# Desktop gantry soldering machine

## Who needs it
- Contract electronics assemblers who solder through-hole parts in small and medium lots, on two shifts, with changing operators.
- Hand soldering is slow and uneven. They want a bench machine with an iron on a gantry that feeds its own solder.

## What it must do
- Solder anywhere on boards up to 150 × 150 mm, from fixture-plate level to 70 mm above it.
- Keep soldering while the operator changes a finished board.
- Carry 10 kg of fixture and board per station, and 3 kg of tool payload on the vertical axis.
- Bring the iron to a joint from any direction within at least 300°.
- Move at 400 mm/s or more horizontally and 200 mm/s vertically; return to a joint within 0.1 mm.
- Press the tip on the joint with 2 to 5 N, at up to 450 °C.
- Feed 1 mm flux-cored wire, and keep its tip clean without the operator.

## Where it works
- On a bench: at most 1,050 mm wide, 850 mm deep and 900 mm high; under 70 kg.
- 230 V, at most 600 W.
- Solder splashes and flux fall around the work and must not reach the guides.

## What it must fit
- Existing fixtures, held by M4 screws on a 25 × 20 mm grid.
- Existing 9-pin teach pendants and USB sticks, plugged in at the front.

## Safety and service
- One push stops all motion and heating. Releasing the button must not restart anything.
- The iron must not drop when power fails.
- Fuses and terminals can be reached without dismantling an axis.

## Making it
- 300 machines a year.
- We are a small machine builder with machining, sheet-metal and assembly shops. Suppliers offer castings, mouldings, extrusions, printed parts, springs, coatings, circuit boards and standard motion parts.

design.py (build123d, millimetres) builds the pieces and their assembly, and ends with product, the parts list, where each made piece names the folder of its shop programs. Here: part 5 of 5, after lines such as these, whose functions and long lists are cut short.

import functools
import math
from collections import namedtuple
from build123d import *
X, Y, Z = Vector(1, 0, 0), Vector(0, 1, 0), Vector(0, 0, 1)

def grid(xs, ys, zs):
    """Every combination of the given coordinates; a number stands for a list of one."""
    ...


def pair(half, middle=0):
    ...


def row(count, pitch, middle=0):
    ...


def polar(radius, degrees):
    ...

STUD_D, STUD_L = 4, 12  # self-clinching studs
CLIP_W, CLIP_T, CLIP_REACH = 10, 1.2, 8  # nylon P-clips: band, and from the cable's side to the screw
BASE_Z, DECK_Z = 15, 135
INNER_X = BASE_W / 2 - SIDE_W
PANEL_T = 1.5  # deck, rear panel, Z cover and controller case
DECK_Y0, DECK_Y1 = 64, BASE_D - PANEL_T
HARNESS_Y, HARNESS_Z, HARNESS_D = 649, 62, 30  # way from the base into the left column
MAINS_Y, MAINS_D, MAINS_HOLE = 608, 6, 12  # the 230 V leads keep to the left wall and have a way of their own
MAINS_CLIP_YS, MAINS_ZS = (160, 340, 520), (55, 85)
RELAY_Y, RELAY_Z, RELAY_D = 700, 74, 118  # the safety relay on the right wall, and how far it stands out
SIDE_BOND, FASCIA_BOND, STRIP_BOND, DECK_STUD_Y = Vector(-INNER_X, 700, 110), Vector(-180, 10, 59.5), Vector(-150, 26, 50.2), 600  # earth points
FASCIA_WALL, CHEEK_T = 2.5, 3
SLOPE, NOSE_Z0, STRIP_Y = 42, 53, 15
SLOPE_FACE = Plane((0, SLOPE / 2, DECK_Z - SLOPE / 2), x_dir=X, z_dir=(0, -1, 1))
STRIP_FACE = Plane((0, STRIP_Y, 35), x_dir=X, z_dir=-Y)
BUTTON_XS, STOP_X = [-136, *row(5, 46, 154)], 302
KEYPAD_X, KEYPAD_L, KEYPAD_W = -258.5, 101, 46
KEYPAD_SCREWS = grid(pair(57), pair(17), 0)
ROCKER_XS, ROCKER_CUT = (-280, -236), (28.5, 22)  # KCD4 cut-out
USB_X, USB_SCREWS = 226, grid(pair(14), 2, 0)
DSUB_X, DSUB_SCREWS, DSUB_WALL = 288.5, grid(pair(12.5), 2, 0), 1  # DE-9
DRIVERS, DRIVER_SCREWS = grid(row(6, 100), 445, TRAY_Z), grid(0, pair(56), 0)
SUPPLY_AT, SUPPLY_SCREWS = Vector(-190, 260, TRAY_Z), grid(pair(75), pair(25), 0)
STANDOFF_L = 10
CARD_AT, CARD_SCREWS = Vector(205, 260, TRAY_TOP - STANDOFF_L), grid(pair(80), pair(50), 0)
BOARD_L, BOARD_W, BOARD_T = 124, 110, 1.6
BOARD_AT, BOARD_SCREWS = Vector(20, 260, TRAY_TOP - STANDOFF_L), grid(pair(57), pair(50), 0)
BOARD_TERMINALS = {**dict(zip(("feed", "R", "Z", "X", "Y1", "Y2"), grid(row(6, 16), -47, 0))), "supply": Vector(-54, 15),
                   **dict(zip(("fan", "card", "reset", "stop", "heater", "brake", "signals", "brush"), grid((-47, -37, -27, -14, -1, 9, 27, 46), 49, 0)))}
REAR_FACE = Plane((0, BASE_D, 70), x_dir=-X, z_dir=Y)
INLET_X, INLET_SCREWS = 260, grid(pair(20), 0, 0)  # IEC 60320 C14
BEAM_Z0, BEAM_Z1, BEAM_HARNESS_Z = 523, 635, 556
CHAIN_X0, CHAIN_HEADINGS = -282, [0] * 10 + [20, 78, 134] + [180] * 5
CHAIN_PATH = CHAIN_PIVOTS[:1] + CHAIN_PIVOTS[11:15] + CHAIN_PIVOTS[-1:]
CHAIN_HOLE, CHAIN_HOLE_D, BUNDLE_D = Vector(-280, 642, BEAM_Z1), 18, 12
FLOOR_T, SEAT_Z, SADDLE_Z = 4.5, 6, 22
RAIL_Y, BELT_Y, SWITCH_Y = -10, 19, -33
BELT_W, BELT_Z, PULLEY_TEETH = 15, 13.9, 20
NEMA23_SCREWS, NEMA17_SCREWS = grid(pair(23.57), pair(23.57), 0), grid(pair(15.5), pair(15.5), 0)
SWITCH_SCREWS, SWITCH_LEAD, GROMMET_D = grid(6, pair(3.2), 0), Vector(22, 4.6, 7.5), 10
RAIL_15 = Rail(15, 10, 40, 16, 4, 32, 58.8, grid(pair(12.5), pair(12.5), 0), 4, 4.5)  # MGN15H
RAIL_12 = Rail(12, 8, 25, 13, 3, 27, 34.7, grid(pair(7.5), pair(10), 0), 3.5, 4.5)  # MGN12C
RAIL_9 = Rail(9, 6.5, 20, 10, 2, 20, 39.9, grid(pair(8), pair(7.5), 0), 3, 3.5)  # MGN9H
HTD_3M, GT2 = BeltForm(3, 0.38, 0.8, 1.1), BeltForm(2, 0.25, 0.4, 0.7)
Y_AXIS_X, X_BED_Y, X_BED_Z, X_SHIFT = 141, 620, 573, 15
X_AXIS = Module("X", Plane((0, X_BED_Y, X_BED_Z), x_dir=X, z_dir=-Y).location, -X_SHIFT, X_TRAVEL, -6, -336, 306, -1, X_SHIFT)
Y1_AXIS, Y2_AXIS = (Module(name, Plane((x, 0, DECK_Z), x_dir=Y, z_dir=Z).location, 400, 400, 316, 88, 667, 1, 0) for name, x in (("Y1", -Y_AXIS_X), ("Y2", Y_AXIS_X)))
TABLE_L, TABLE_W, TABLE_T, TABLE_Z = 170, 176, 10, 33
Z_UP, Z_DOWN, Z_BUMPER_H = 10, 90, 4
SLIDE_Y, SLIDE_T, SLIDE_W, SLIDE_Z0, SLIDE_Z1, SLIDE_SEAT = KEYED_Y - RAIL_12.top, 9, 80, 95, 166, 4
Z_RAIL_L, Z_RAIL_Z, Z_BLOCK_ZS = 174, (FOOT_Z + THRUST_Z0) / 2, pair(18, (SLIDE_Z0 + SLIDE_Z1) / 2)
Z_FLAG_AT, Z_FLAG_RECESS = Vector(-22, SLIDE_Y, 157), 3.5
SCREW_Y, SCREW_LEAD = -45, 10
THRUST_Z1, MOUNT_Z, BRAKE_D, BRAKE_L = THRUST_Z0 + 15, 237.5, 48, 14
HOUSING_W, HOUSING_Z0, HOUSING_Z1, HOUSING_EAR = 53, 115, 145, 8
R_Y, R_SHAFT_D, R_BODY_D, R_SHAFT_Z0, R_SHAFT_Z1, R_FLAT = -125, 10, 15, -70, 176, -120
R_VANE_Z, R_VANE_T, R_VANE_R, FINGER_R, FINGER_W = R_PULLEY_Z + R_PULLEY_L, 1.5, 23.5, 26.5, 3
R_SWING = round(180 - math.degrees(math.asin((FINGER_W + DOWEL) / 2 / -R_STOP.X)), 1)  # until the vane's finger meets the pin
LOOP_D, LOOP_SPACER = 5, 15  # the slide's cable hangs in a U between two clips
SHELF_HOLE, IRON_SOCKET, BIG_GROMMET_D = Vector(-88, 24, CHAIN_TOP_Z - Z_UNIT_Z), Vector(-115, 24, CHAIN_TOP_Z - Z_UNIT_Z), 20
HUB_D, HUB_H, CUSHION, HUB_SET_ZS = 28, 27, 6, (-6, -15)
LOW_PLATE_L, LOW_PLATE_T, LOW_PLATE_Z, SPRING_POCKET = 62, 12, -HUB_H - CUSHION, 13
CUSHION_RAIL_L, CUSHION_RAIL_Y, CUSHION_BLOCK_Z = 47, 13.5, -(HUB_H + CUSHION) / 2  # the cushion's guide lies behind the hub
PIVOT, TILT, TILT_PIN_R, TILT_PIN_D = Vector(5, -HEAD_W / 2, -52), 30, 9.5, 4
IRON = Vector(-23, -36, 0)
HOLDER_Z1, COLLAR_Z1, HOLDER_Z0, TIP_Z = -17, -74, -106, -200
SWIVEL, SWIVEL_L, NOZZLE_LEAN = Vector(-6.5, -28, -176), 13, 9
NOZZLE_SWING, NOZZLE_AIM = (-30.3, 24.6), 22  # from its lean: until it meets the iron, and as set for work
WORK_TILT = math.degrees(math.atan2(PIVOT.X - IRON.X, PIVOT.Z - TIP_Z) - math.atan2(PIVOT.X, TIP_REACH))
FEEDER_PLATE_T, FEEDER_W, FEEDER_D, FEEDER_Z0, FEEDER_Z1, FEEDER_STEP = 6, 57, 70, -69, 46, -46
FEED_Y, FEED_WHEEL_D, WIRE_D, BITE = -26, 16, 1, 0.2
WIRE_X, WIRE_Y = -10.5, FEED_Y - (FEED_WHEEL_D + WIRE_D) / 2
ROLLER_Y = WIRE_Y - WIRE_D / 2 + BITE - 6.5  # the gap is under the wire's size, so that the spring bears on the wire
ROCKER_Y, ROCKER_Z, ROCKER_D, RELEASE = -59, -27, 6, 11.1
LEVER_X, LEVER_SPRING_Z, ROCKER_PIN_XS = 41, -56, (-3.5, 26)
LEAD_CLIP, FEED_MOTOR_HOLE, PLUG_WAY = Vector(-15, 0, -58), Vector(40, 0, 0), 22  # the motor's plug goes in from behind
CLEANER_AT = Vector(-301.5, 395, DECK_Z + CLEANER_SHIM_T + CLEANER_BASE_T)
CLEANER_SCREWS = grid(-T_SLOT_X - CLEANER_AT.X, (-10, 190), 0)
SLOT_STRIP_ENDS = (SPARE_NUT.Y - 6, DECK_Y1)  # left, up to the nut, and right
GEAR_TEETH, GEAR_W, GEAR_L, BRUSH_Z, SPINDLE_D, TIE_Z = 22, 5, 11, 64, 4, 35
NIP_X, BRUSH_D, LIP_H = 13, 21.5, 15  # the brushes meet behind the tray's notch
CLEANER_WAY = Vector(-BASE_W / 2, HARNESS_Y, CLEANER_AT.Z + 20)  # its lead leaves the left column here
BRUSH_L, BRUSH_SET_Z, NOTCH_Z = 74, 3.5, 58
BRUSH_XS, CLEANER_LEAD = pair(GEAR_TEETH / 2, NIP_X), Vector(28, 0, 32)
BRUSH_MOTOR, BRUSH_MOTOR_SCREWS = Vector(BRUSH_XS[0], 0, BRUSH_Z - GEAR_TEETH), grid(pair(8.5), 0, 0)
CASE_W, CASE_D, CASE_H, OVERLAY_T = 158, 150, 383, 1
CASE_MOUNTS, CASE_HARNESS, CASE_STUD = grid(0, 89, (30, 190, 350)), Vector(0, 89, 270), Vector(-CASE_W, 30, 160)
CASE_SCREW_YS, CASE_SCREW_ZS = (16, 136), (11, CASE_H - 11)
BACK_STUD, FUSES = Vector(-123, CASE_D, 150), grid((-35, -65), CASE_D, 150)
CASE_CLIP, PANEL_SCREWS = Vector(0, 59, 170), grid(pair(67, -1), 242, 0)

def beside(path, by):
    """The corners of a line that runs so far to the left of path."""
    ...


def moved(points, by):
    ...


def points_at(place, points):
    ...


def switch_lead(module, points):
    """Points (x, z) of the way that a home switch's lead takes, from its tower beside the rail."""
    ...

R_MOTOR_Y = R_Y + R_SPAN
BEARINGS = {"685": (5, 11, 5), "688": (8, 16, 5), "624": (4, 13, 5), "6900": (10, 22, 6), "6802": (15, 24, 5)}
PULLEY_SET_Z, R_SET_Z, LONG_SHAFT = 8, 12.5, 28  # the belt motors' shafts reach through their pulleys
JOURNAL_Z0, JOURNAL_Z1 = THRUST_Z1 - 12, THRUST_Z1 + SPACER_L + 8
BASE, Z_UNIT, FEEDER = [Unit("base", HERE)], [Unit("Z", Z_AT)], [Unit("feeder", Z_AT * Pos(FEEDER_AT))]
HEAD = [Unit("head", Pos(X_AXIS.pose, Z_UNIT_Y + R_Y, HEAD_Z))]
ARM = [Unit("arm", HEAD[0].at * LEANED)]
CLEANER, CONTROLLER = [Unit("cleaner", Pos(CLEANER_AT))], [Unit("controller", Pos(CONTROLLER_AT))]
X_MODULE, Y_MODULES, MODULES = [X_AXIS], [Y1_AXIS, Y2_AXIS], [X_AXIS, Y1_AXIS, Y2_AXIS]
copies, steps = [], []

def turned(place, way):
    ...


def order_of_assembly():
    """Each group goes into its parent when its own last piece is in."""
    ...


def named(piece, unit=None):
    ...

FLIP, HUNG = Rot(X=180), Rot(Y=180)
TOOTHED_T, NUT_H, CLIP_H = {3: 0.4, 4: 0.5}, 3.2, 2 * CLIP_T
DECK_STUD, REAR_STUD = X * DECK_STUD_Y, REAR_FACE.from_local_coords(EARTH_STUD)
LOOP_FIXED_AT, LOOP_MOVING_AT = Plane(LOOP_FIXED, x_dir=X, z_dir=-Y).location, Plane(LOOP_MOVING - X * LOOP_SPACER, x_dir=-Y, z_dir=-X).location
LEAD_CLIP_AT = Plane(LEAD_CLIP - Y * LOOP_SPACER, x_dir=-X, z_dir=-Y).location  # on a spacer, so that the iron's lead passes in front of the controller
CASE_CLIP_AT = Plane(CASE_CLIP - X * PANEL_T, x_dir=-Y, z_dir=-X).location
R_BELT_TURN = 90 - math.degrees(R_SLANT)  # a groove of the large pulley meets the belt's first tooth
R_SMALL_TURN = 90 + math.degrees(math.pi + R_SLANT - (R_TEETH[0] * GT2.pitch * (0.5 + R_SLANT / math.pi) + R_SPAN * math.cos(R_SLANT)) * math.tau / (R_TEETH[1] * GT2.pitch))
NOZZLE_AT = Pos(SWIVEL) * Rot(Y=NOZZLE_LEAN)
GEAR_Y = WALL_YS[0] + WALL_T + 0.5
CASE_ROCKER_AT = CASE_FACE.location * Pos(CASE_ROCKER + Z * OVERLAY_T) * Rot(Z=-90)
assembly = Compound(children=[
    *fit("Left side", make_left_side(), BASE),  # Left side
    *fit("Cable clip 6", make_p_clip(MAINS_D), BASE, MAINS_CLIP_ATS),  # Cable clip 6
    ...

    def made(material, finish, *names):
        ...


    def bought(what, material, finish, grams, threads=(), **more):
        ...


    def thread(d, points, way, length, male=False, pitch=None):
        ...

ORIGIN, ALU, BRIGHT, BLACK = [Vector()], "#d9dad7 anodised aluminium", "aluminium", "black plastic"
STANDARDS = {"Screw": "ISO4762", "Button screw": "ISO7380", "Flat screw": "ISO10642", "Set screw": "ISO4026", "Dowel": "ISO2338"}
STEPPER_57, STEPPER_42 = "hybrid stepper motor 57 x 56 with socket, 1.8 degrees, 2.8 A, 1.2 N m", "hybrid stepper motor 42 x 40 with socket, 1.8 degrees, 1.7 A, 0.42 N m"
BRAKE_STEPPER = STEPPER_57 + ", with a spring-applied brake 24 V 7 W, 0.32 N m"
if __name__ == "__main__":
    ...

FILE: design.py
    BALL_SCREW, GEAR_MOTOR = "ball screw and nut 12 x 10, thread 182 long", "spur gear motor 25 mm, 24 V 3 W, 300 rpm, 0.1 N m"
    KEYPAD, IRON_UNIT, DISPLAY = "operating keypad 5 V, 11 keys and 4 digits", "eddy-current soldering iron 48 V 200 W with thermocouple and tip", "display board 5 V, 3 digits and 3 keys"
    ROCKER = "lit rocker switch 31 x 25, cut-out 28.5 x 22, 2-pole, 16 A, 230 V"
    pieces = {
        **made("aluminium 6063-T6", ALU, "Left side", "Right side", "Fascia", "Lower strip", "Left column", "Right column", "Beam", "X cover", "X saddle", "Y bed", "Y cover", "Y saddle"),
        **made("aluminium 6061-T6", BRIGHT, "Cross member", "Corner post", "Motor plate", "Belt clamp", "Belt anvil", "Z back plate", "Z foot", "Z bearing block", "Z motor mount", "Z slide", "R housing", "Bearing spacer", "Idler spacer",
               "Head hub", "Head yoke", "Head top plate", "Head low plate", "Tilt arm", "Iron holder", "Nozzle block", "Pinch arm", "Outlet block", "Spool pin", "Spool collar", "Cleaner bulkhead", "Cleaner motor wall", "Tie rod"),
        **made("aluminium 6061-T6", ALU, "Table", "Feeder plate", "Feeder body", "Feeder face", "Release lever", "Cleaner rear wall"),
        **made("aluminium 5052-H32", ALU, "Cheek", "Column cap", "Motor hatch", "Y end plate", "Z bearing cap", "Cleaner shim", "Cleaner base"),
        **made("steel DC01", "#d6d6d6 paint", "Deck half", "Rear panel"),
        **made("steel DC01", "#f0efec paint", "Z cover", "Z lid", "Controller case", "Controller back"),
        **made("steel DC01", "#e6e1cf paint", "Cleaner hood", "Cleaner tray"),
        **made("steel DC01", "zinc steel", "Carriage bracket", "Home flag", "R motor plate", "R switch bracket", "R vane"),
        **made("galvanised steel DX51D", "zinc steel", "Bottom cover", "Tray"),
        **made("stainless steel 303", "stainless steel", "Idler pin", "Stop post", "Guide rod", "Tilt disc", "Nozzle swivel", "Rocker shaft", "Wire guide"),
        **made("alloy steel 42CrMo4", "black steel", "Nozzle rod", "Brush spindle"),
        **made("hardened shaft steel", "ground steel", "R shaft"),
        **made("steel C45", "black steel", "R quill"),
        **made("stainless steel 420", "stainless steel", "Feed wheel"),
        **made("spring steel", "zinc steel", "Cushion spring", "Pinch spring"),
        **made("brass C360", "brass", "Brush gear"),
        **made("PC", BLACK, "Controller panel"),
        **made("FR4", "green plastic", "Interface board"),
        **{c.piece: {"bought": f"{STANDARDS[kind]} {size}"} for c in copies for kind, _, size in [c.piece.rpartition(" ")] if kind in STANDARDS},
        **{f"Bearing {size} {ring}": {"bought": f"BEARING {size}"} for size in BEARINGS for ring in ("inner", "outer")},
        **{name: {"bought": standard} for name, standard in {"Gap screw": "ISO4026 M4x10", "Lock nut M3": "ISO10511 M3", "Clinch nut M3": "CLINCH M3", "Clinch nut M4": "CLINCH M4", "Nut M6": "ISO4032 M6", "Earth nut": "ISO4032 M4", "E-clip": "DIN6799 3.2",
                                                             "Cross pin": "ISO2338 2x10", "Tilt pin": "ISO2338 4x12", "Standoff": "STANDOFF M3x10", "Stud": "STUD M4x12", "Nut M4": "ISO4032 M4", "Z bumper": "FOOT 8x4"}.items()},
        "End screw": {"bought": "ISO4762 M4x10", "finish": "black steel"}, "Panel screw": {"bought": "ISO7380 M3x6", "finish": "black steel"},
        "Stop pin": bought("hardened dowel pin 4 m6 x 30, steel, ISO 8734", "hardened steel, 60 HRC", "ground steel", 3),
        "Circlip": bought("external circlip DIN 471, 15 x 1", "spring steel", "black steel", 0.7, flexible=True),
        "Wave spring": bought("wave spring washer for bearing 6802, 23.6 x 20 x 0.3, 30 N", "spring steel", "black steel", 0.3, flexible=True),
        **{f"Toothed washer M{d}": bought(f"serrated lock washer DIN 6798 A for M{d}", "spring steel", "zinc steel", grams) for d, grams in zip(TOOTHED_T, (0.06, 0.14))},
        **{f"Cable clip {d}": bought(f"moulded nylon cable clip, loop {d}, screw hole 4.4", "PA6", BLACK, round(0.5 + d / 15, 1)) for d in (LOOP_D, MAINS_D, BUNDLE_D)},
        "Clip spacer": bought("aluminium round spacer M4 x 15, plain, outside 8", "aluminium 6061", BRIGHT, 1.4),
        "Bearing nut": bought("bearing lock nut M10 x 1, 16 x 8, with a brass-padded locking screw", "steel", "black steel", 9, thread(10, ORIGIN, Z, 8, pitch=1)),
        "Wing screw": bought("wing screw DIN 316 M4 x 12", "steel", "black steel", 4, thread(4, ORIGIN, -Z, 12, True)),
        "Thumb screw": bought("flat thumb screw M3 x 6", "stainless steel", "stainless steel", 1.3, thread(3, ORIGIN, -Z, 6, True)),
        "Jack screw": bought("D-sub jack screw M3", "brass", "nickel", 0.8, thread(3, ORIGIN, -Z, 6.5, True)),
        "Slot nut": bought("slot nut M4 for slot 6", "steel", "zinc steel", 3, thread(4, ORIGIN, -Z, 3.5)),
        **{f"{side} slot strip": bought(f"cover strip for slot 6, cut to {end - DECK_Y0:.0f}", "TPE", "#bdbdb8 plastic", round(0.012 * (end - DECK_Y0), 1), flexible=True) for side, end in zip(("Left", "Right"), SLOT_STRIP_ENDS)},
        "Foot": bought("conical rubber machine foot 30 x 15 for an M5 screw", "rubber", "black rubber", 11),
        "Controller foot": bought("rubber foot 15 x 8, screw hole M3", "rubber", "black rubber", 1.5),
        "Bumper": bought("rubber sleeve 26 x 10, for a 13 mm post", "rubber", "black rubber", 4.8),
        "Buffer": bought("rubber buffer 15 x 10 with one stud M4 x 6", "rubber", "black rubber", 4, thread(4, ORIGIN, -Z, 6, True)),
        "Bed grommet": bought("rubber grommet for a 10 mm hole, 10 x 7, 4.5 mm panel", "rubber", "black rubber", 0.8, flexible=True),
        "Wall grommet": bought("rubber grommet for a 10 mm hole, 10 x 7, 6 mm panel", "rubber", "black rubber", 0.9, flexible=True),
        "Column grommet": bought("rubber grommet for a 10 mm hole, 10 x 7, 3 mm panel", "rubber", "black rubber", 0.7, flexible=True),
        "Case grommet": bought("rubber grommet for a 20 mm hole, 20 x 15, 1.5 mm panel", "rubber", "black rubber", 2.1, flexible=True),
        "Shelf grommet": bought("rubber grommet for a 20 mm hole, 20 x 15, 2.5 mm panel", "rubber", "black rubber", 2.3, flexible=True),
        "Beam grommet": bought("rubber grommet for a 30 mm hole, 30 x 26, 3 mm panel", "rubber", "black rubber", 2.5, flexible=True),
        "Chain grommet": bought("rubber grommet for an 18 mm hole, 18 x 15, 3 mm panel", "rubber", "black rubber", 1, flexible=True),
        "Plate grommet": bought("rubber grommet for an 18 mm hole, 18 x 14, 8 mm panel", "rubber", "black rubber", 1.7, flexible=True),
        "Harness sleeve": bought("rubber sleeve grommet for a 30 mm hole, 30 x 26, 28 long", "rubber", "black rubber", 7.5, flexible=True),
        "Mains sleeve": bought("rubber sleeve grommet for a 12 mm hole, 12 x 8, 28 long", "rubber", "black rubber", 2.6, flexible=True),
        "Spindle bush": bought("sintered bush 4 x 7 x 6", "sintered bronze", "bronze", 1),
        "X rail": bought("profile rail miniature 15, 678 long", "bearing steel", "ground steel", 719),
        "Y rail": bought("profile rail miniature 15, 524 long", "bearing steel", "ground steel", 555),
        "Z rail": bought("profile rail miniature 12, 174 long", "bearing steel", "ground steel", 113),
        "Cushion rail": bought("profile rail miniature 9, 47 long", "bearing steel", "ground steel", 18),
        "Block 9": bought("profile rail carriage miniature 9, long, preloaded, 2.55 kN", "bearing steel", "ground steel", 26, thread(3, moved(RAIL_9.holes, Z * RAIL_9.top), -Z, RAIL_9.deep)),
        "Block 15": bought("profile rail carriage miniature 15, long, 6.37 kN", "bearing steel", "ground steel", 92, thread(3, moved(RAIL_15.holes, Z * RAIL_15.top), -Z, RAIL_15.deep)),
        "Block 12": bought("profile rail carriage miniature 12, standard, 2.84 kN", "bearing steel", "ground steel", 34, thread(3, moved(RAIL_12.holes, Z * RAIL_12.top), -Z, RAIL_12.deep)),
        "Stepper 57": bought(STEPPER_57, "laminated steel", "black paint", 690), "Stepper 57 shaft": bought(STEPPER_57, "stainless steel 303", "ground steel", 18),
        "Brake stepper": bought(BRAKE_STEPPER, "laminated steel", "black paint", 850), "Brake stepper shaft": bought(BRAKE_STEPPER, "stainless steel 303", "ground steel", 15),
        "Stepper 42": bought(STEPPER_42, "laminated steel", "black paint", 275, thread(3, NEMA17_SCREWS, -Z, 4.5)), "Stepper 42 shaft": bought(STEPPER_42, "stainless steel 303", "ground steel", 6),
        "Brush motor": bought(GEAR_MOTOR, "steel", "zinc steel", 92, thread(3, BRUSH_MOTOR_SCREWS, -Z, 5)), "Brush motor shaft": bought(GEAR_MOTOR, "steel", "ground steel", 2),
        "Drive pulley": bought("timing pulley HTD 3M, 20 teeth, 15 mm belt, bore 8", "aluminium 6061", BRIGHT, 14, [t for way in (X, Y) for t in thread(4, [way * 4 + Z * PULLEY_SET_Z], way, 5)]),
        "Idler pulley": bought("toothed idler HTD 3M, 20 teeth, 15 mm belt, bore 11", "aluminium 6061", BRIGHT, 8),
        "R pulley": bought("timing pulley GT2, 60 teeth, 6 mm belt, bore 10", "aluminium 6061", BRIGHT, 32, thread(3, [polar(5, R_FLAT - R_BELT_TURN) + Z * R_SET_Z], polar(1, R_FLAT - R_BELT_TURN), 6)),
        "R motor pulley": bought("timing pulley GT2, 20 teeth, 6 mm belt, bore 5", "aluminium 6061", BRIGHT, 6, thread(3, [polar(2.5, -90 - R_SMALL_TURN) + Z * R_SET_Z], polar(1, -90 - R_SMALL_TURN), 4.5)),
        "X belt": bought("timing belt HTD 3M, 15 wide, cut 1344 long", "rubber", "black rubber", 44, flexible=True),
        "Y belt": bought("timing belt HTD 3M, 15 wide, cut 1218 long", "rubber", "black rubber", 40, flexible=True),
        "R belt": bought("timing belt GT2, 6 wide, endless, 168 long", "rubber", "black rubber", 1.3, flexible=True),
        "Ball screw": bought(BALL_SCREW, "bearing steel", "bright steel", 180, thread(10, [Z * JOURNAL_Z1], -Z, 10, True, 1)),
        "Ball nut": bought(BALL_SCREW, "bearing steel", "grey steel", 137),
        "Coupling": bought("beam coupling 20 x 25 with clamp hubs, bores 8, 2 N m", "aluminium 7075", BRIGHT, 17),
        "Drag chain": bought("drag chain 14 x 32, radius 46, 18 links with end brackets", "PA6", BLACK, 290),
        "Home switch": bought("slotted optical switch 24 V, slot 6, NPN", "PBT", BLACK, 3),
        "Iron": bought(IRON_UNIT, "stainless steel", "#8d8880 steel", 130), "Iron tip": bought(IRON_UNIT, "iron-plated copper", "grey steel", 6),
        "Nozzle": bought("solder wire nozzle, bore 1.3", "stainless steel", "stainless steel", 3),
        "Tube ferrule": bought("inlet ferrule of the 3 mm feed tube", "stainless steel", "stainless steel", 14),
        "Brush": bought("brass wire roller brush 21.5 x 64 with hub, bore 4", "brass", "#3a3226 brass", 28, thread(3, [Vector(2, 0, BRUSH_SET_Z)], X, 4)),
        "Push button": bought("panel push button 19 mm, momentary, flush, 5 A", "stainless steel", "stainless steel", 18, thread(19, ORIGIN, -Z, 16, True, 1)),
        "Button nut": bought("panel nut M19 x 1", "brass", "nickel", 3, thread(19, ORIGIN, Z, 3, pitch=1)),
        "Stop button": bought("emergency stop button 16 mm, 30 mm head, twist release, 2 NC", "PC", "#c81e28 plastic", 18, thread(16, ORIGIN, -Z, 12, True, 1)),
        "Stop nut": bought("panel nut M16 x 1", "brass", "nickel", 3, thread(16, ORIGIN, Z, 4, pitch=1)),
        "Red switch": bought(ROCKER + ", red", "PA6", BLACK, 12), "Red rocker": bought(ROCKER + ", red", "PC", "#d01c1c plastic", 2),
        "Green switch": bought(ROCKER + ", green", "PA6", BLACK, 12), "Green rocker": bought(ROCKER + ", green", "PC", "#13803a plastic", 2),
        "Keypad": bought(KEYPAD, "ABS", "#b4b6ba plastic", 60, thread(3, moved(KEYPAD_SCREWS, Z * -FASCIA_WALL), -Z, 7)), "Keypad display": bought(KEYPAD, "PC", "#3c3c42 plastic", 2),
        "Jog keys": bought(KEYPAD, "silicone", "#6aaedd plastic", 1), "Program keys": bought(KEYPAD, "silicone", "#dca070 plastic", 1),
        "USB socket": bought("double USB-A panel socket", "PVC", BLACK, 14, thread(3, moved(USB_SCREWS, Z * -FASCIA_WALL), -Z, 7)),
        "Pendant socket": bought("D-sub socket DE-9", "PBT", "#1e3c78 plastic", 8, thread(3, moved(DSUB_SCREWS, Z * -DSUB_WALL), -Z, 6)),
        "Mains inlet": bought("IEC appliance inlet C14, 10 A, with a 4 A slow fuse, screwed, 6.3 mm tabs", "PA6", BLACK, 16),
        "Fan": bought("axial fan 60 x 60 x 25, 24 V 2 W", "PBT", BLACK, 60),
        "Power supply": bought("enclosed power supply 24 V 350 W, 14.6 A, 215 x 115 x 30", "aluminium", BRIGHT, 760, thread(4, SUPPLY_SCREWS, Z, 4.5)),
        "Stepper driver": bought("stepper driver 20 to 50 V, 4.2 A, 118 x 75 x 34", "aluminium", "black paint", 230),
        "Motion card": bought("motion card 24 V 5 W, 6 step outputs, 16 inputs", "FR4", "green plastic", 160),
        "Safety relay": bought("timed safety relay 24 V 2.5 W, two-channel, 2 prompt and 2 delayed contacts, set to 0.2 s, 22.5 x 99 x 114", "PA6", "grey plastic", 200),
        "Relay rail": bought("top-hat rail 35 x 7.5, cut 40 long, with two 4.5 mm holes", "steel", "zinc steel", 15),
        "Junction": bought("plug block, 24 poles, 5 A", "PA6", "grey plastic", 25),
        "Iron socket": bought("GX aviation connector, 12 mm panel socket, 5 pins, 125 V, 5 A", "zinc", "nickel", 5, thread(12, ORIGIN, Z, 9.5, True, 1)),
        "Iron plug": bought("GX aviation plug, 12 mm, 5 contacts, 5 mm cable, 125 V, 5 A", "zinc", "nickel", 10, thread(12, [Z * 5], Z, 4.5, pitch=1)),
        "Panel nut M12": bought("panel nut M12 x 1", "brass", "nickel", 1.2, thread(12, ORIGIN, Z, 2.5, pitch=1)),
        **{name: bought(f"panel fuse holder 5 x 20, 250 V, with a {amps} A slow fuse", "PBT", BLACK, 6, thread(12, ORIGIN, -Z, 9, True, 1)) for name, amps in (("Primary fuse", 1.6), ("Secondary fuse", 5))},
        "Transformer": bought("toroidal transformer 230 V to 48 V, 250 VA, with thermal fuse", "copper and steel", "#c9b458 plastic", 2100),
        "Heater board": bought("eddy-current heater board 48 V 200 W with thermostat, sensor cut-out and a 24 V enable input", "FR4", "green plastic", 320),
        "Display board": bought(DISPLAY, "FR4", "green plastic", 25), "Display": bought(DISPLAY, "PC", "#3a0d14 plastic", 6), "Key caps": bought(DISPLAY, "ABS", "#0f7a48 plastic", 3),
    }

    # ==================================================================== joints
    def one(piece, unit=None, k=0):
        return named(piece, unit)[k]

    def joint(name, kind, parent, body, unit, point, axis, **more):
        return {"name": name, "type": kind, "on": parent, "moves": body, "at": list(points_at(unit.at, [point])[0]), "axis": turned(unit.at, axis), **more}

    def ends(module):
        return pair(module.travel / 2, module.middle - module.pose)

    def belt_of(module):
        return one("X belt" if module == X_AXIS else "Y belt", module.name)

    def spring(piece, unit, start, end):
        return {"copy": one(piece), **{key: [body, list(points_at(unit.at, [p])[0])] for key, (body, p) in (("from", start), ("to", end))}}

    (z_unit,), (head,), (arm,), (feeder,), (cleaner,), (controller,) = Z_UNIT, HEAD, ARM, FEEDER, CLEANER, CONTROLLER
    joints = [
        *[joint(m.name, "slide", "frame", f"{m.name} saddle", m, Vector(m.pose, RAIL_Y, SADDLE_Z), X, range=ends(m)) for m in MODULES],
        *[joint(f"{m.name} {wheel}", "hinge", "frame", f"{m.name} {wheel}", m, Vector(x, BELT_Y, BELT_Z), Z) for m in MODULES for wheel, x in (("motor", m.motor), ("idler", m.idler))],
        joint("Z", "slide", "X saddle", "Z slide", z_unit, Vector(0, SLIDE_Y, sum(Z_BLOCK_ZS) / 2), Z, range=[-Z_DOWN, Z_UP]),
        joint("Z screw", "hinge", "X saddle", "Z screw", z_unit, Vector(0, SCREW_Y, THRUST_Z1), Z),
        joint("R", "hinge", "Z slide", "R shaft", z_unit, Vector(0, R_Y, HOUSING_Z0), Z, range=[-R_SWING, R_SWING]),
        joint("R motor", "hinge", "Z slide", "R motor", z_unit, Vector(0, R_MOTOR_Y, HOUSING_Z1), Z),
        joint("cushion", "slide", "R shaft", "head", head, Vector(0, CUSHION_RAIL_Y + RAIL_9.height, CUSHION_BLOCK_Z), Z, range=[0, CUSHION]),
        joint("tilt", "hinge", "head", "iron", arm, PIVOT, -Y, range=[0, TILT], holds_by=[one("Tilt disc"), one("Tilt arm")]),
        joint("nozzle", "hinge", "iron", "nozzle", arm, SWIVEL, Y, range=list(NOZZLE_SWING), holds_by=[one("Nozzle swivel"), one("Nozzle block")]),
        joint("feed", "hinge", "X saddle", "feed wheel", feeder, Vector(WIRE_X, FEED_Y, 0), X),
        joint("release", "hinge", "X saddle", "lever", feeder, Vector(LEVER_X, ROCKER_Y, ROCKER_Z), X, range=[0, RELEASE]),
        joint("pinch roller", "hinge", "lever", "pinch roller", feeder, Vector(WIRE_X, ROLLER_Y, 0), X),
        joint("brush motor", "hinge", "frame", "brush motor", cleaner, BRUSH_MOTOR + Y * GEAR_Y, Y),
        *[joint(name, "hinge", "frame", name, cleaner, Vector(x, GEAR_Y, BRUSH_Z), Y) for name, x in zip(("left brush", "right brush"), BRUSH_XS)],
    ]
    joints[0]["flexes"] = one("Drag chain")  # the rail guides X; the chain is only fast to beam and carriage, and rolls on its hinges
    # Set screws, the idlers' nuts and the screws of moving parts go in with medium thread locker, which is not listed
    joins = [
        *[[n, one("Tray"), "press"] for n in named("Clinch nut M3", "base")], *[[n, one("Carriage bracket"), "press"] for n in named("Clinch nut M4")],
        *[[n, one("Controller case" if k < len(PANEL_SCREWS) else "Controller back"), "press"] for k, n in enumerate(named("Clinch nut M3", "controller"))],
        *[[s, sheet, "press"] for s, sheet in zip(named("Stud"), [*named("Deck half"), *[one("Controller case")] * 2, one("Controller back"), one("Rear panel")])],
        *[[d, one(seat), "press"] for d, seat in zip(named("Dowel 4x10"), ("Left column", "Left column", *["Beam"] * 4, "Right column", "Right column"))],
        *[[d, bar, "press"] for d, bar in zip(named("Dowel 4x16"), named("Cross member")[::2] * 2)],
        *[[d, one("X saddle"), "press"] for d in named("Dowel 4x12")], [one("Stop pin"), one("R housing"), "press"], [one("R quill"), one("R housing"), "press"],
        *[[b, p, "press"] for b, p in zip(named("Bumper"), named("Stop post"))],
        *[[s, one("Tray"), "press"] for s in named("Standoff", "base")],
        *[[s, one("Controller case" if k < 4 else "Controller back"), "press"] for k, s in enumerate(named("Standoff", "controller"))],
        [one("Red switch", "base"), one("Lower strip"), "snap"], [one("Green switch"), one("Lower strip"), "snap"], [one("Red switch", "controller"), one("Controller case"), "snap"],
        *[[one("Bed grommet", m.name), one("Beam" if m == X_AXIS else "Y bed", m.name), "snap"] for m in MODULES],
        [one("Wall grommet"), one("Cleaner rear wall"), "snap"], [one("Case grommet"), one("Controller case"), "snap"], [one("Shelf grommet"), one("Carriage bracket"), "snap"],
        *[[one(grommet), one("Left column"), "snap"] for grommet in ("Column grommet", "Beam grommet", "Harness sleeve", "Mains sleeve")],
        [one("Safety relay"), one("Relay rail"), "snap"],
        [one("Chain grommet"), one("Beam"), "snap"], [one("Plate grommet"), one("Z back plate"), "snap"],
        [one("Cable clip 12", k=1), one("Button screw M4x10", z_unit.name, -1), "clamp"],  # on the chain's end bracket
        *[[one(f"{side} slot strip"), one(f"{side} side"), "snap"] for side in ("Left", "Right")],
        [one("Controller panel"), one("Controller case"), "glue"],
        [one("Display"), one("Display board"), "solder"],
        [one("Key caps"), one("Display board"), "solder"],  # the caps sit on switches, and those are soldered
        [one("Z lid"), one("Z cover"), "weld"],  # TIG, ground flush
        *[[ring, one("Idler pulley", m.name), "press"] for m in MODULES for ring in named("Bearing 685 outer", m.name)],
        [one("Bearing 688 inner"), one("Ball screw"), "press"],
        [one("Coupling"), one("Ball screw"), "clamp"], [one("Coupling"), one("Brake stepper shaft"), "clamp"],
        [one("Z bumper"), one("Z bearing block"), "glue"], [one("Z bumper", k=1), one("Z foot"), "glue"],
        [one("Tilt pin"), one("Head low plate"), "press"], [one("Nozzle rod"), one("Iron holder"), "press"],
        *[[g, one("Feeder body"), "press"] for g in named("Wire guide")],
        [one("Cross pin"), one("Pinch arm"), "press"], [one("Cross pin", k=1), one("Release lever"), "press"],
        *[[b, one("Cleaner bulkhead" if k < 2 else "Cleaner motor wall"), "press"] for k, b in enumerate(named("Spindle bush"))],
    ]
    BELT_LEAD = PULLEY_TEETH * HTD_3M.pitch  # mm a turn
    couples = [
        *[{"follows": f"{m.name} motor", "drive": m.name, "ratio": -360 / BELT_LEAD, "between": [one("Drive pulley", m.name), one("Belt clamp", m.name)], "belt": belt_of(m)} for m in MODULES],
        *[{"follows": f"{m.name} idler", "drive": f"{m.name} motor", "between": [one("Idler pulley", m.name), one("Drive pulley", m.name)], "belt": belt_of(m)} for m in MODULES],
        {"follows": "Z screw", "drive": "Z", "ratio": -360 / SCREW_LEAD, "between": [one("Ball screw"), one("Ball nut")], "unit": True},
        {"follows": "R motor", "drive": "R", "between": [one("R motor pulley"), one("R pulley")], "belt": one("R belt")},
        {"follows": "left brush", "drive": "brush motor", "ratio": -1, "between": named("Brush gear")[1::-1]},
        {"follows": "right brush", "drive": "left brush", "ratio": -1, "between": named("Brush gear")[:0:-1]},
    ]

    stops = [
        *[{"joint": "X", "at": end, "between": [one("X saddle"), b]} for end, b in zip(ends(X_AXIS), named("Buffer"))],
        *[{"joint": m.name, "at": end, "between": [one("Y saddle", m.name), b]} for m in Y_MODULES for end, b in zip(ends(m), named("Bumper", m.name))],
        *[{"joint": "R", "at": end, "between": [one("R vane"), one("Stop pin")]} for end in pair(R_SWING)],
        *[{"joint": "Z", "at": end, "between": [one("Z slide"), b]} for end, b in zip((Z_UP, -Z_DOWN), named("Z bumper"))],
        {"joint": "cushion", "at": 0, "between": [one("Head top plate"), one("Head hub")]}, {"joint": "cushion", "at": CUSHION, "between": [one("Head low plate"), one("Head hub")]},
        *[{"joint": "tilt", "at": end, "between": [one("Tilt arm"), one("Tilt pin")]} for end in (0, TILT)],
        *[{"joint": "nozzle", "at": end, "between": [one("Nozzle"), one(part)]} for end, part in zip(NOZZLE_SWING, ("Iron", "Iron tip"))],
        {"joint": "release", "at": 0, "between": [one("Release lever"), one("Gap screw")]}, {"joint": "release", "at": RELEASE, "between": [one("Release lever"), one("Feeder body")]},
    ]
    # Steppers are rated at half their holding torque (a third on the fast Z screw) and peak at 0.9 of it; both hold at low speed.
    drives = [
        *[{"joint": m.name, "by": [one("Stepper 57", m.name), one("Stepper 57 shaft", m.name)], "rated": 60, "peak": 110, "speed": 500} for m in MODULES],
        {"joint": "Z", "by": [one("Brake stepper"), one("Brake stepper shaft")], "rated": 220, "peak": 600, "speed": 250, "brake": True},  # the brake holds 200 N
        {"joint": "R", "by": [one("Stepper 42", "Z"), one("Stepper 42 shaft", "Z")], "rated": 0.6, "peak": 1.1, "speed": 600},
        {"joint": "feed", "by": [one("Stepper 42", "feeder"), one("Stepper 42 shaft", "feeder")], "rated": 0.2, "peak": 0.37, "speed": 360},
        {"joint": "brush motor", "by": [one("Brush motor"), one("Brush motor shaft")], "rated": 0.1, "peak": 0.3, "speed": 1800},
    ]

    # ==================================================================== cables
    # Rails:  230 V, 3 A: inlet with a 4 A fuse, red rocker, supply; from the red rocker through the green one to the controller and its 1.6 A fuse
    #         24 V, 14.6 A, limited by the supply: to the interface board; card 0.2 A, safety relay 0.1 A, fan 0.1 A and the reset circuit on a 1 A fuse
    #         24 V drives, 9 A at most: behind two relays in series; each driver on a 3 A fuse, the brush motor on a 0.3 A one
    #         48 V, 4.2 A: controller's transformer, 5 A fuse, heater board; 5 V: card to keypad and USB, heater board to display
    # Stop:   the button acts on the safety relay, whose prompt contact has the card brake every axis; 0.2 s later its delayed contacts
    #         drop both relays, the Z brake's coil and the heater's enable; only the reset button brings them back, and it
    #         charges the drivers through a resistor before the contacts close; the card reads both contacts, and won't run with a welded one
    # Motors: X, Y1, Y2, Z (2.8 A) and R, feed (1.7 A), each on a 4.2 A driver by a four-core cable; the card gives step and direction
    #         Z brake 0.3 A and brush motor 0.26 A (0.8 A at its peak) on the interface board's MOSFETs, switched by the card; fan on the interface board
    # Inputs: five home switches, five buttons, keypad, USB and pendant go to the card; reset goes to the interface board, both stop contacts to the safety relay
    # Iron:   heater board, column, beam, chain, and a plug behind the feeder; coil, thermocouple and the tip's earth in one lead
    # Earth:  the inlet's wire lies under the rear stud's first nut, those to supply, controller and frame under its second; from the frame
    #         to both decks, strip and fascia; the controller's case and back have a stud each; every earth point has a toothed washer
    # A black or grey cable is a sheath with all the cores of its circuit, and the white one at the controller an earth bond; plugs and lugs are left off
    SHEATH, GREY, EARTH, WHITE, DOWN = "black rubber", "#55565a rubber", "#9ab41e rubber", "#e4e2dc plastic", -Z
    DRIVER_OF = dict(zip(("feed", "R", "Z", "X", "Y1", "Y2"), moved(DRIVERS, Vector(-31.5, 0, -27))))
    TERMINALS = moved(grid(-99, row(9, 9.5), -19), SUPPLY_AT)  # of the supply: L, N, earth, three minus, three plus
    PAD = dict(zip(BOARD_TERMINALS, points_at(Pos(BOARD_AT) * FLIP, moved(BOARD_TERMINALS.values(), Z * BOARD_T))))
    CARD_FRONT, CARD_REAR, CARD_LEFT = (moved(strip, CARD_AT - Z * 14) for strip in (grid(row(11, 12), -49.5, 0), grid(row(11, 12), 49.5, 0), grid(-79.5, pair(12), 0)))
    SIGNAL, POWER = 44, 30  # the heights at which the leads cross the base
    WALL_X = MAINS_D / 2 + CLIP_T - INNER_X

    def wire(d, finish, *path, hanging=()):
        """A cable through corners, each rounded to 3.2 diameters; a name changes the body that holds the points after it."""
        body, points = "frame", []
        for item in path:
            if isinstance(item, str):
                body = item
            else:
                points.append((body, Vector(item)))
        ways = [(b - a).normalized() for (_, a), (_, b) in zip(points, points[1:])]
        through = [(*points[0], ways[0])]
        for (body, p), before, after in zip(points[1:], ways, ways[1:]):
            reach = 3.2 * d * math.tan(math.radians(before.get_angle(after)) / 2)
            through += [(body, p - before * reach, before), (body, p + after * reach, after)] if reach > 0.3 else [(body, p, after)]
        through += [(*points[-1], ways[-1]), *hanging]
        return {"d": d, "finish": finish, "through": [[body, [round(v, 2) for v in p], [round(v, 3) for v in Vector(way).normalized()]] for body, p, way in through]}

    def leave(terminal, level):
        return [terminal, Vector(terminal.X, terminal.Y, level)]

    def reach(terminal, level):
        return leave(terminal, level)[::-1]

    def into_column(across, back):
        """Across the base and into a lane of the left column."""
        return [(-290, HARNESS_Y + back, HARNESS_Z + across), (across - 362, HARNESS_Y + back, HARNESS_Z + across)]

    def into_beam(across, back):
        return [(across - 362, HARNESS_Y + back, BEAM_HARNESS_Z - across)]

    def through_chain(d, angle):
        """Up from the beam and along the chain, at its place in the bundle that the two clips hold."""
        side, lift, _ = polar((BUNDLE_D - d) / 2 - 0.1, angle)
        bends = [Vector(CHAIN_X0 + p.X, CHAIN_HOLE.Y + side, BEAM_Z1 + p.Y) for p in beside(CHAIN_PATH, lift)]
        foot, y = CHAIN_HOLE.X - 1 - 0.7 * lift, bends[0].Y
        return [(foot, y, BEAM_HARNESS_Z), (foot, y, bends[0].Z), *bends[1:3], "X saddle", *bends[3:5], (-75 - lift, y, bends[-1].Z)]

    def within(unit, *points):
        return [p if isinstance(p, str) else points_at(unit.at, [p])[0] for p in points]

    def from_panel(plane, x, deep, terminal, level=SIGNAL):
        start = plane.from_local_coords((x, 0, -deep))
        return [start, start - plane.z_dir * 18, (x, 100, level), (terminal.X, 175, level), *reach(terminal, level)]

    def from_switch(m):
        return within(m, *switch_lead(m, [(2.8, SWITCH_LEAD.Z), (SWITCH_LEAD.X, SWITCH_LEAD.Z), (SWITCH_LEAD.X, -19 if m == X_AXIS else SIGNAL - DECK_Z - FLOOR_T)]))

    def tab(x, level):
        return Vector(x, STRIP_Y + 26, STRIP_FACE.origin.Z + level)

    def in_clip(place, d, *ys):
        return points_at(place, grid(-d / 2 - CLIP_REACH, ys, d / 2 + CLIP_T))

    inlet, rear_stud, bond = REAR_FACE.from_local_coords((INLET_X, 3, -32)), REAR_STUD - Y * STUD_L, SIDE_BOND + X * 2.7
    deck_studs, strip_bond, fascia_bond = grid(pair(Y_AXIS_X), DECK_STUD_Y, DECK_Z - STUD_L), STRIP_BOND + Y * 2, FASCIA_BOND + Y * 2
    case_tab, primary, secondary = points_at(CASE_ROCKER_AT, [Z * -26])[0], *moved(FUSES, Y * -30)
    (loop_start,), (loop_end,) = in_clip(LOOP_FIXED_AT, LOOP_D, -10), in_clip(LOOP_MOVING_AT, LOOP_D, 0)
    loop_bottom = (loop_start + Vector(loop_end.X, loop_end.Y, loop_start.Z)) / 2 - Z * (loop_start.Y - loop_end.Y) / 2
    nozzle = points_at(arm.at * NOZZLE_AT, [Vector(0, -8, 17)])[0]
    relay_pins = [Vector(INNER_X - RELAY_D, RELAY_Y + y, level) for y, level in ((-5, POWER), (5, POWER), (0, SIGNAL))]  # from the button, to the board, to the card
    cables = [
        wire(MAINS_D, SHEATH, inlet, inlet - Y * 30, (WALL_X, 610, MAINS_ZS[1]), (WALL_X, 125, MAINS_ZS[1]), tab(ROCKER_XS[0], 5.5) + Y * 35, tab(ROCKER_XS[0], 5.5)),
        wire(5, SHEATH, tab(ROCKER_XS[0] + 10, 5.5), tab(ROCKER_XS[0] + 10, 5.5) + Y * 90, *reach(TERMINALS[0] + Y * 4.75, SIGNAL)),
        wire(5, SHEATH, tab(ROCKER_XS[0] + 10, -5.5), tab(ROCKER_XS[0] + 10, -5.5) + Y * 22, tab(ROCKER_XS[1], -5.5) + Y * 22, tab(ROCKER_XS[1], -5.5)),
        wire(MAINS_D, SHEATH, tab(ROCKER_XS[1] + 10, 0), tab(ROCKER_XS[1] + 10, 0) + Y * 45, (WALL_X, 135, MAINS_ZS[0]), (WALL_X, 540, MAINS_ZS[0]), (-295, 570, MAINS_ZS[0]), (-295, MAINS_Y, MAINS_ZS[0]),
             (-371, MAINS_Y, MAINS_ZS[0]), (-371, MAINS_Y, 320), (-365, HARNESS_Y - 3.5, 370),
             *within(controller, (15, 85.5, CASE_HARNESS.Z), (-26, 85.5, CASE_HARNESS.Z), (-26, 82, 235), *in_clip(CASE_CLIP_AT, MAINS_D, 25), *in_clip(CASE_CLIP_AT, MAINS_D, -29), case_tab + Y * 37, case_tab)),
        wire(3, EARTH, inlet + Z * 4, inlet + Z * 4 - Y * 16, rear_stud - Y * 36, rear_stud),
        wire(3, EARTH, rear_stud, rear_stud - Y * 60, (-270, 540, SIGNAL), *reach(TERMINALS[2], SIGNAL)),
        wire(3, EARTH, rear_stud, rear_stud - Y * 50, (-240, HARNESS_Y, HARNESS_Z - 8), *into_column(-8, 0), (-370, HARNESS_Y, 396.5),
             *within(controller, (-25, CASE_HARNESS.Y, 264.5), (-125, CASE_STUD.Y, 230), CASE_STUD + X * 33, CASE_STUD + X * STUD_L)),
        wire(3, EARTH, *within(controller, CASE_STUD + X * STUD_L, CASE_STUD + X * 35, BACK_STUD - Y * 50, BACK_STUD - Y * STUD_L)),
        wire(3, EARTH, rear_stud, rear_stud - Y * 30, bond + X * 100, bond),
        wire(3, EARTH, bond, bond + X * 40, *reach(deck_studs[0], bond.Z)),
        wire(3, EARTH, *leave(deck_studs[0], bond.Z - 4), *reach(deck_studs[1], bond.Z - 4)),
        wire(3, EARTH, bond, bond + X * 20, (-305, 600, 68), (-305, 130, 68), strip_bond + Y * 50, strip_bond),
        wire(3, EARTH, strip_bond, strip_bond + Y * 25, fascia_bond + Y * 41, fascia_bond),
        wire(6, SHEATH, *leave(TERMINALS[5] + Y * 4.75, POWER), *reach(PAD["supply"], POWER)),
        *[wire(4, SHEATH, *leave(PAD[name], POWER), *reach(driver + Y * 15, POWER)) for name, driver in DRIVER_OF.items()],
        *[wire(3.5, GREY, *leave(pin_, SIGNAL), *reach(driver - Y * 30, SIGNAL)) for pin_, driver in zip(CARD_REAR, DRIVER_OF.values())],
        *[wire(3.5, GREY, *leave(PAD[name], SIGNAL), *reach(pin_, SIGNAL)) for name, pin_ in zip(("signals", "card"), CARD_LEFT)],
        wire(3, SHEATH, *leave(PAD["fan"], POWER), (0, 360, POWER), (0, 600, POWER), (20, 690, 94), (20, DECK_Y1 - 25, 94)),
        wire(4, GREY, *from_panel(SLOPE_FACE, STOP_X, 34, PAD["stop"], POWER)[:3], (STOP_X, 600, POWER), (170, 650, POWER), (170, RELAY_Y - 5, POWER), relay_pins[0]),
        wire(4, GREY, relay_pins[1], (160, RELAY_Y + 5, POWER), *reach(PAD["stop"], POWER)),
        wire(3, GREY, relay_pins[2], (180, RELAY_Y, SIGNAL), *reach(CARD_REAR[10], SIGNAL)),
        wire(3.5, GREY, *from_panel(SLOPE_FACE, BUTTON_XS[-1], 37, PAD["reset"], POWER)),
        *[wire(d, GREY, *from_panel(*device, pin_)) for pin_, (d, *device) in zip(CARD_FRONT, [(4, SLOPE_FACE, KEYPAD_X, FASCIA_WALL + 10), *[(3, SLOPE_FACE, x, 37) for x in BUTTON_XS[:-1]], (4, STRIP_FACE, USB_X, 28), (4, STRIP_FACE, DSUB_X, 16)])],
        *[wire(5, SHEATH, *leave(DRIVER_OF[m.name] + Y * 33, POWER), *within(m, (m.motor - 115, BELT_Y, POWER - DECK_Z), (m.motor - 60, BELT_Y, -57), (m.motor - 24.2, BELT_Y, -57))) for m in Y_MODULES],
        *[wire(3.5, GREY, *from_switch(m), (x, 520, SIGNAL), *reach(pin_, SIGNAL)) for m, x, pin_ in zip(Y_MODULES, (0, 200), CARD_REAR[8:])],
        wire(4.5, SHEATH, *leave(DRIVER_OF["X"] + Y * 33, POWER), (-220, 600, POWER), *into_column(-3, -8), *into_beam(-3, -8), (-310, HARNESS_Y - 8, BEAM_HARNESS_Z + 3), (-250, 670, 570), *within(X_AXIS, (230, BELT_Y, -57), (X_AXIS.motor - 24.2, BELT_Y, -57))),
        wire(3.5, GREY, *from_switch(X_AXIS), (-335, HARNESS_Y - 8, BEAM_HARNESS_Z - 3), *into_beam(3, -8), *into_column(3, -8)[::-1], (-220, 590, SIGNAL), (100, 520, SIGNAL), *reach(CARD_REAR[7], SIGNAL)),
        wire(3.5, SHEATH, *leave(PAD["brush"], POWER), (0, 530, POWER), (-230, 625, POWER), *into_column(3, 0), CLEANER_WAY - X * 11, CLEANER_WAY + X * 30, (-258, 622, 146),
             *within(cleaner, (46, 194, 62), (CLEANER_LEAD.X, 184, CLEANER_LEAD.Z), (CLEANER_LEAD.X, 150, CLEANER_LEAD.Z), BRUSH_MOTOR + Vector(12.2, 150, 0))),
        wire(3, GREY, *leave(PAD["heater"], SIGNAL), (-230, 615, SIGNAL), *into_column(-3, -3.5), (-365, HARNESS_Y, 407), *within(controller, (-72, CASE_HARNESS.Y, 275), (-72, CASE_HARNESS.Y, 185), (-72, 126, 185))),
        wire(2, WHITE, *within(controller, (1.7, CASE_SCREW_YS[0], CASE_SCREW_ZS[0]), (4, 8, 62), (10, 18, 78), (26, 22, 62)), points_at(cleaner.at, CLEANER_SCREWS)[1] + Z * 2.2),
        *[wire(d, finish, *source, (-250, 610 + back, POWER), *into_column(across, back), *into_beam(across, back), *through_chain(d, angle), *within(z_unit, (-69, 13, z), (-25, 13, z)))
          for d, finish, source, across, back, angle, z in (
              (4.5, SHEATH, leave(DRIVER_OF["Z"] + Y * 33, POWER), -3, 8, 25, 261), (4, SHEATH, leave(DRIVER_OF["R"] + Y * 33, POWER), 2, 8, 90, 257), (4, SHEATH, leave(DRIVER_OF["feed"] + Y * 33, POWER), -3, 3.5, -35, 253),
              (3.5, GREY, [*leave(CARD_REAR[6], SIGNAL), (100, 530, SIGNAL)], 2, 4, -90, 249), (3, SHEATH, leave(PAD["brake"], POWER), -7, 6, -138, 245))],
        wire(4, SHEATH, "X saddle", *within(z_unit, (-25, 15, 253), (-42, 15, 253), (-42, -24, 253), (-43, SCREW_Y, 268), (-43, SCREW_Y, MOUNT_Z + 51), (-24.2, SCREW_Y, MOUNT_Z + 51))),
        wire(3, SHEATH, "X saddle", *within(z_unit, (-25, 12, 253), (-37.5, 12, 253), (-37.5, -22, 253), (-37.5, -30, 280), (-37.5, SCREW_Y, MOUNT_Z + 63), (-BRAKE_D / 2, SCREW_Y, MOUNT_Z + 63))),
        wire(3.5, GREY, "X saddle", *within(z_unit, (-25, 13, 248), (-37.5, 13, 248), (-37.5, -22, 248), (-40, -22, 215), (-40, -15.5, 195), (-40, -15.5, Z_FLAG_AT.Z + Z_UP), (-28.2, -15.5, Z_FLAG_AT.Z + Z_UP))),
        # One flexing cable for R motor and R switch; its bend is 43 in radius, and it parts above the moving clip
        wire(LOOP_D, SHEATH, "X saddle", *within(z_unit, (-25, 16, 248), (-42, 16, 248), (-42, -27, 248), (loop_start.X, -27, 215), (loop_start.X, -27, 150), loop_start + Z * 17.5, loop_start),
             hanging=[("X saddle", *within(z_unit, loop_bottom), -Y), ("Z slide", *within(z_unit, loop_end - Z * 5), Z), ("Z slide", *within(z_unit, loop_end + Z * 8), Z)]),
        wire(3.5, SHEATH, "Z slide", *within(z_unit, loop_end + Z * 8, loop_end + Z * 30, (-35, R_MOTOR_Y + 10, 171), (-35, R_MOTOR_Y, 110), (-17.15, R_MOTOR_Y, 110))),
        wire(3, GREY, "Z slide", *within(z_unit, loop_end + Z * 8, loop_end + Z * 41, (25, loop_end.Y, 182), (25, R_Y + 3, R_VANE_Z + 5.5))),
        wire(3.5, SHEATH, "X saddle", *within(z_unit, (-25, 7, 260), (SHELF_HOLE.X, 18, 260), (SHELF_HOLE.X, SHELF_HOLE.Y, 200)), *within(feeder, FEED_MOTOR_HOLE + Y * 30, FEED_MOTOR_HOLE - Y * 8.85)),
        wire(5, GREY, *within(controller, (-60, 126, 185), (-60, 92.5, 185), (-60, 92.5, CASE_HARNESS.Z), (15, 92.5, CASE_HARNESS.Z)), *into_beam(-3, -3), *through_chain(5, 160),
             *within(z_unit, IRON_SOCKET + Vector(0, 38, 25), IRON_SOCKET + Z * 25, IRON_SOCKET + Z * 6.5)),
        wire(LOOP_D, GREY, "X saddle", *within(z_unit, IRON_SOCKET - Z * 35, IRON_SOCKET - Z * 46, (-138.5, 6, 160), (-138.5, -10, 135)), *within(feeder, *in_clip(LEAD_CLIP_AT, LOOP_D, -11, 20)),
             hanging=[("Z slide", (-101, 470, 369), (2, -1, 0)), ("iron", points_at(arm.at, [IRON + Vector(-9.5, 0, 1.5)])[0], X)]),
        wire(3, WHITE, "X saddle", *within(feeder, (WIRE_X, WIRE_Y, -72), (WIRE_X, WIRE_Y, -86)),  # the solder wire's feed tube; its loop stands forward and winds round the iron as R turns
             hanging=[("X saddle", (-142, 525, 500), (-1, -1, -4)), ("Z slide", (-164, 445, 423), (0, -9, -4)), ("Z slide", (-112, 306, 383), (10, -1, -2)), ("iron", (-29, 390, 339), (3, 9, -4)), ("nozzle", nozzle, turned(arm.at * NOZZLE_AT, DOWN))]),
        wire(3.5, SHEATH, *within(controller, case_tab - Z * 10, case_tab + Vector(0, 35, -10), primary + Vector(-3, -30, 0), primary - X * 3)),
        wire(3.5, SHEATH, *within(controller, primary + X * 3, primary + Vector(3, -35, 0), (-45, 85, 100), (-45, CASE_D - PANEL_T - 44, 100))),
        wire(3.5, SHEATH, *within(controller, (-100, CASE_D - PANEL_T - 44, 105), (-100, 85, 105), secondary + Vector(-3, -35, 0), secondary - X * 3)),
        wire(3.5, SHEATH, *within(controller, secondary + X * 3, secondary + Vector(3, -25, 0), (-110, 95, 185), (-110, 126, 185))),
        wire(4, GREY, *within(controller, (-82, STANDOFF_L + BOARD_T, 265), (-82, 70, 265), (-84, 100, 185), (-84, 126, 185))),
    ]

    tip, work_tip = (points_at(arm.at * Pos(PIVOT) * Rot(Y=-tilt), [IRON + Z * TIP_Z - PIVOT])[0] for tilt in (0, WORK_TILT))
    TOUCH = DECK_Z + TABLE_Z + TABLE_T + 6 - work_tip.Z  # Z at a joint on a board in its fixture
    UNDER, NIP = work_tip.Y - Y1_AXIS.pose, CLEANER_AT.X + NIP_X - work_tip.X  # a table's middle under the tip, and the tip over the brushes
    product = {
        "name": "Desktop gantry soldering robot with two tables",
        "yearly": 300,
        "pieces": pieces,
        "bodies": {body: [c.name for c in copies if c.body == body] for body in dict.fromkeys(c.body for c in copies)},
        "joins": joins, "joints": joints, "couples": couples, "stops": stops, "drives": drives,
        "springs": [
            spring("Cushion spring", head, ("R shaft", Vector()), ("head", Z * SPRING_POCKET)),
            spring("Pinch spring", feeder, ("X saddle", Vector(LEVER_X, FEEDER_STEP + 8, LEVER_SPRING_Z)), ("lever", Vector(LEVER_X, ROCKER_Y + 3, LEVER_SPRING_Z))),
        ],
        "cables": cables,
        "order": order_of_assembly(),
        "tools": [{"on": one("Iron tip"), "at": list(tip), "payload_kg": 3},
                  *[{"on": one("Table", m.name), "at": list(points_at(m.at, [Vector(m.pose, 0, TABLE_Z + TABLE_T)])[0]), "payload_kg": 10} for m in Y_MODULES]],
        "carries": [{"on": [table], "newtons": 100} for table in named("Table")],
        "show": [
            {"move": {"tilt": WORK_TILT, "nozzle": NOZZLE_AIM}, "seconds": 0.3},
            {"move": {"X": -180, "Y1": UNDER, "Y2": -100, "R": 30}, "seconds": 1},
            {"move": {"Z": TOUCH}, "seconds": 0.5}, {"move": {"feed": 90}, "seconds": 0.4}, {"move": {"Z": -50}, "seconds": 0.3},
            {"move": {"R": 120}, "seconds": 0.4}, {"move": {"Z": TOUCH, "feed": 180}, "seconds": 0.4}, {"move": {"Z": 0}, "seconds": 0.4},
            {"move": {"X": 225, "Y1": -100, "Y2": UNDER + 60, "R": -60}, "seconds": 1.2},
            {"move": {"Z": TOUCH}, "seconds": 0.5}, {"move": {"X": 185, "feed": 360}, "seconds": 0.6}, {"move": {"Z": 0}, "seconds": 0.4},
            {"move": {"X": NIP, "Y2": 0, "R": 170}, "seconds": 1.3}, {"move": {"Z": -36, "brush motor": -720}, "seconds": 0.6}, {"move": {"Z": 0}, "seconds": 0.3},
            {"move": {"X": 0, "Y1": 0, "R": 0}, "seconds": 0.8},
        ],
        "spec": {"grams": 55000, "volts": 230, "watts": 600, "hot": {one("Iron tip"): 450}},
    }
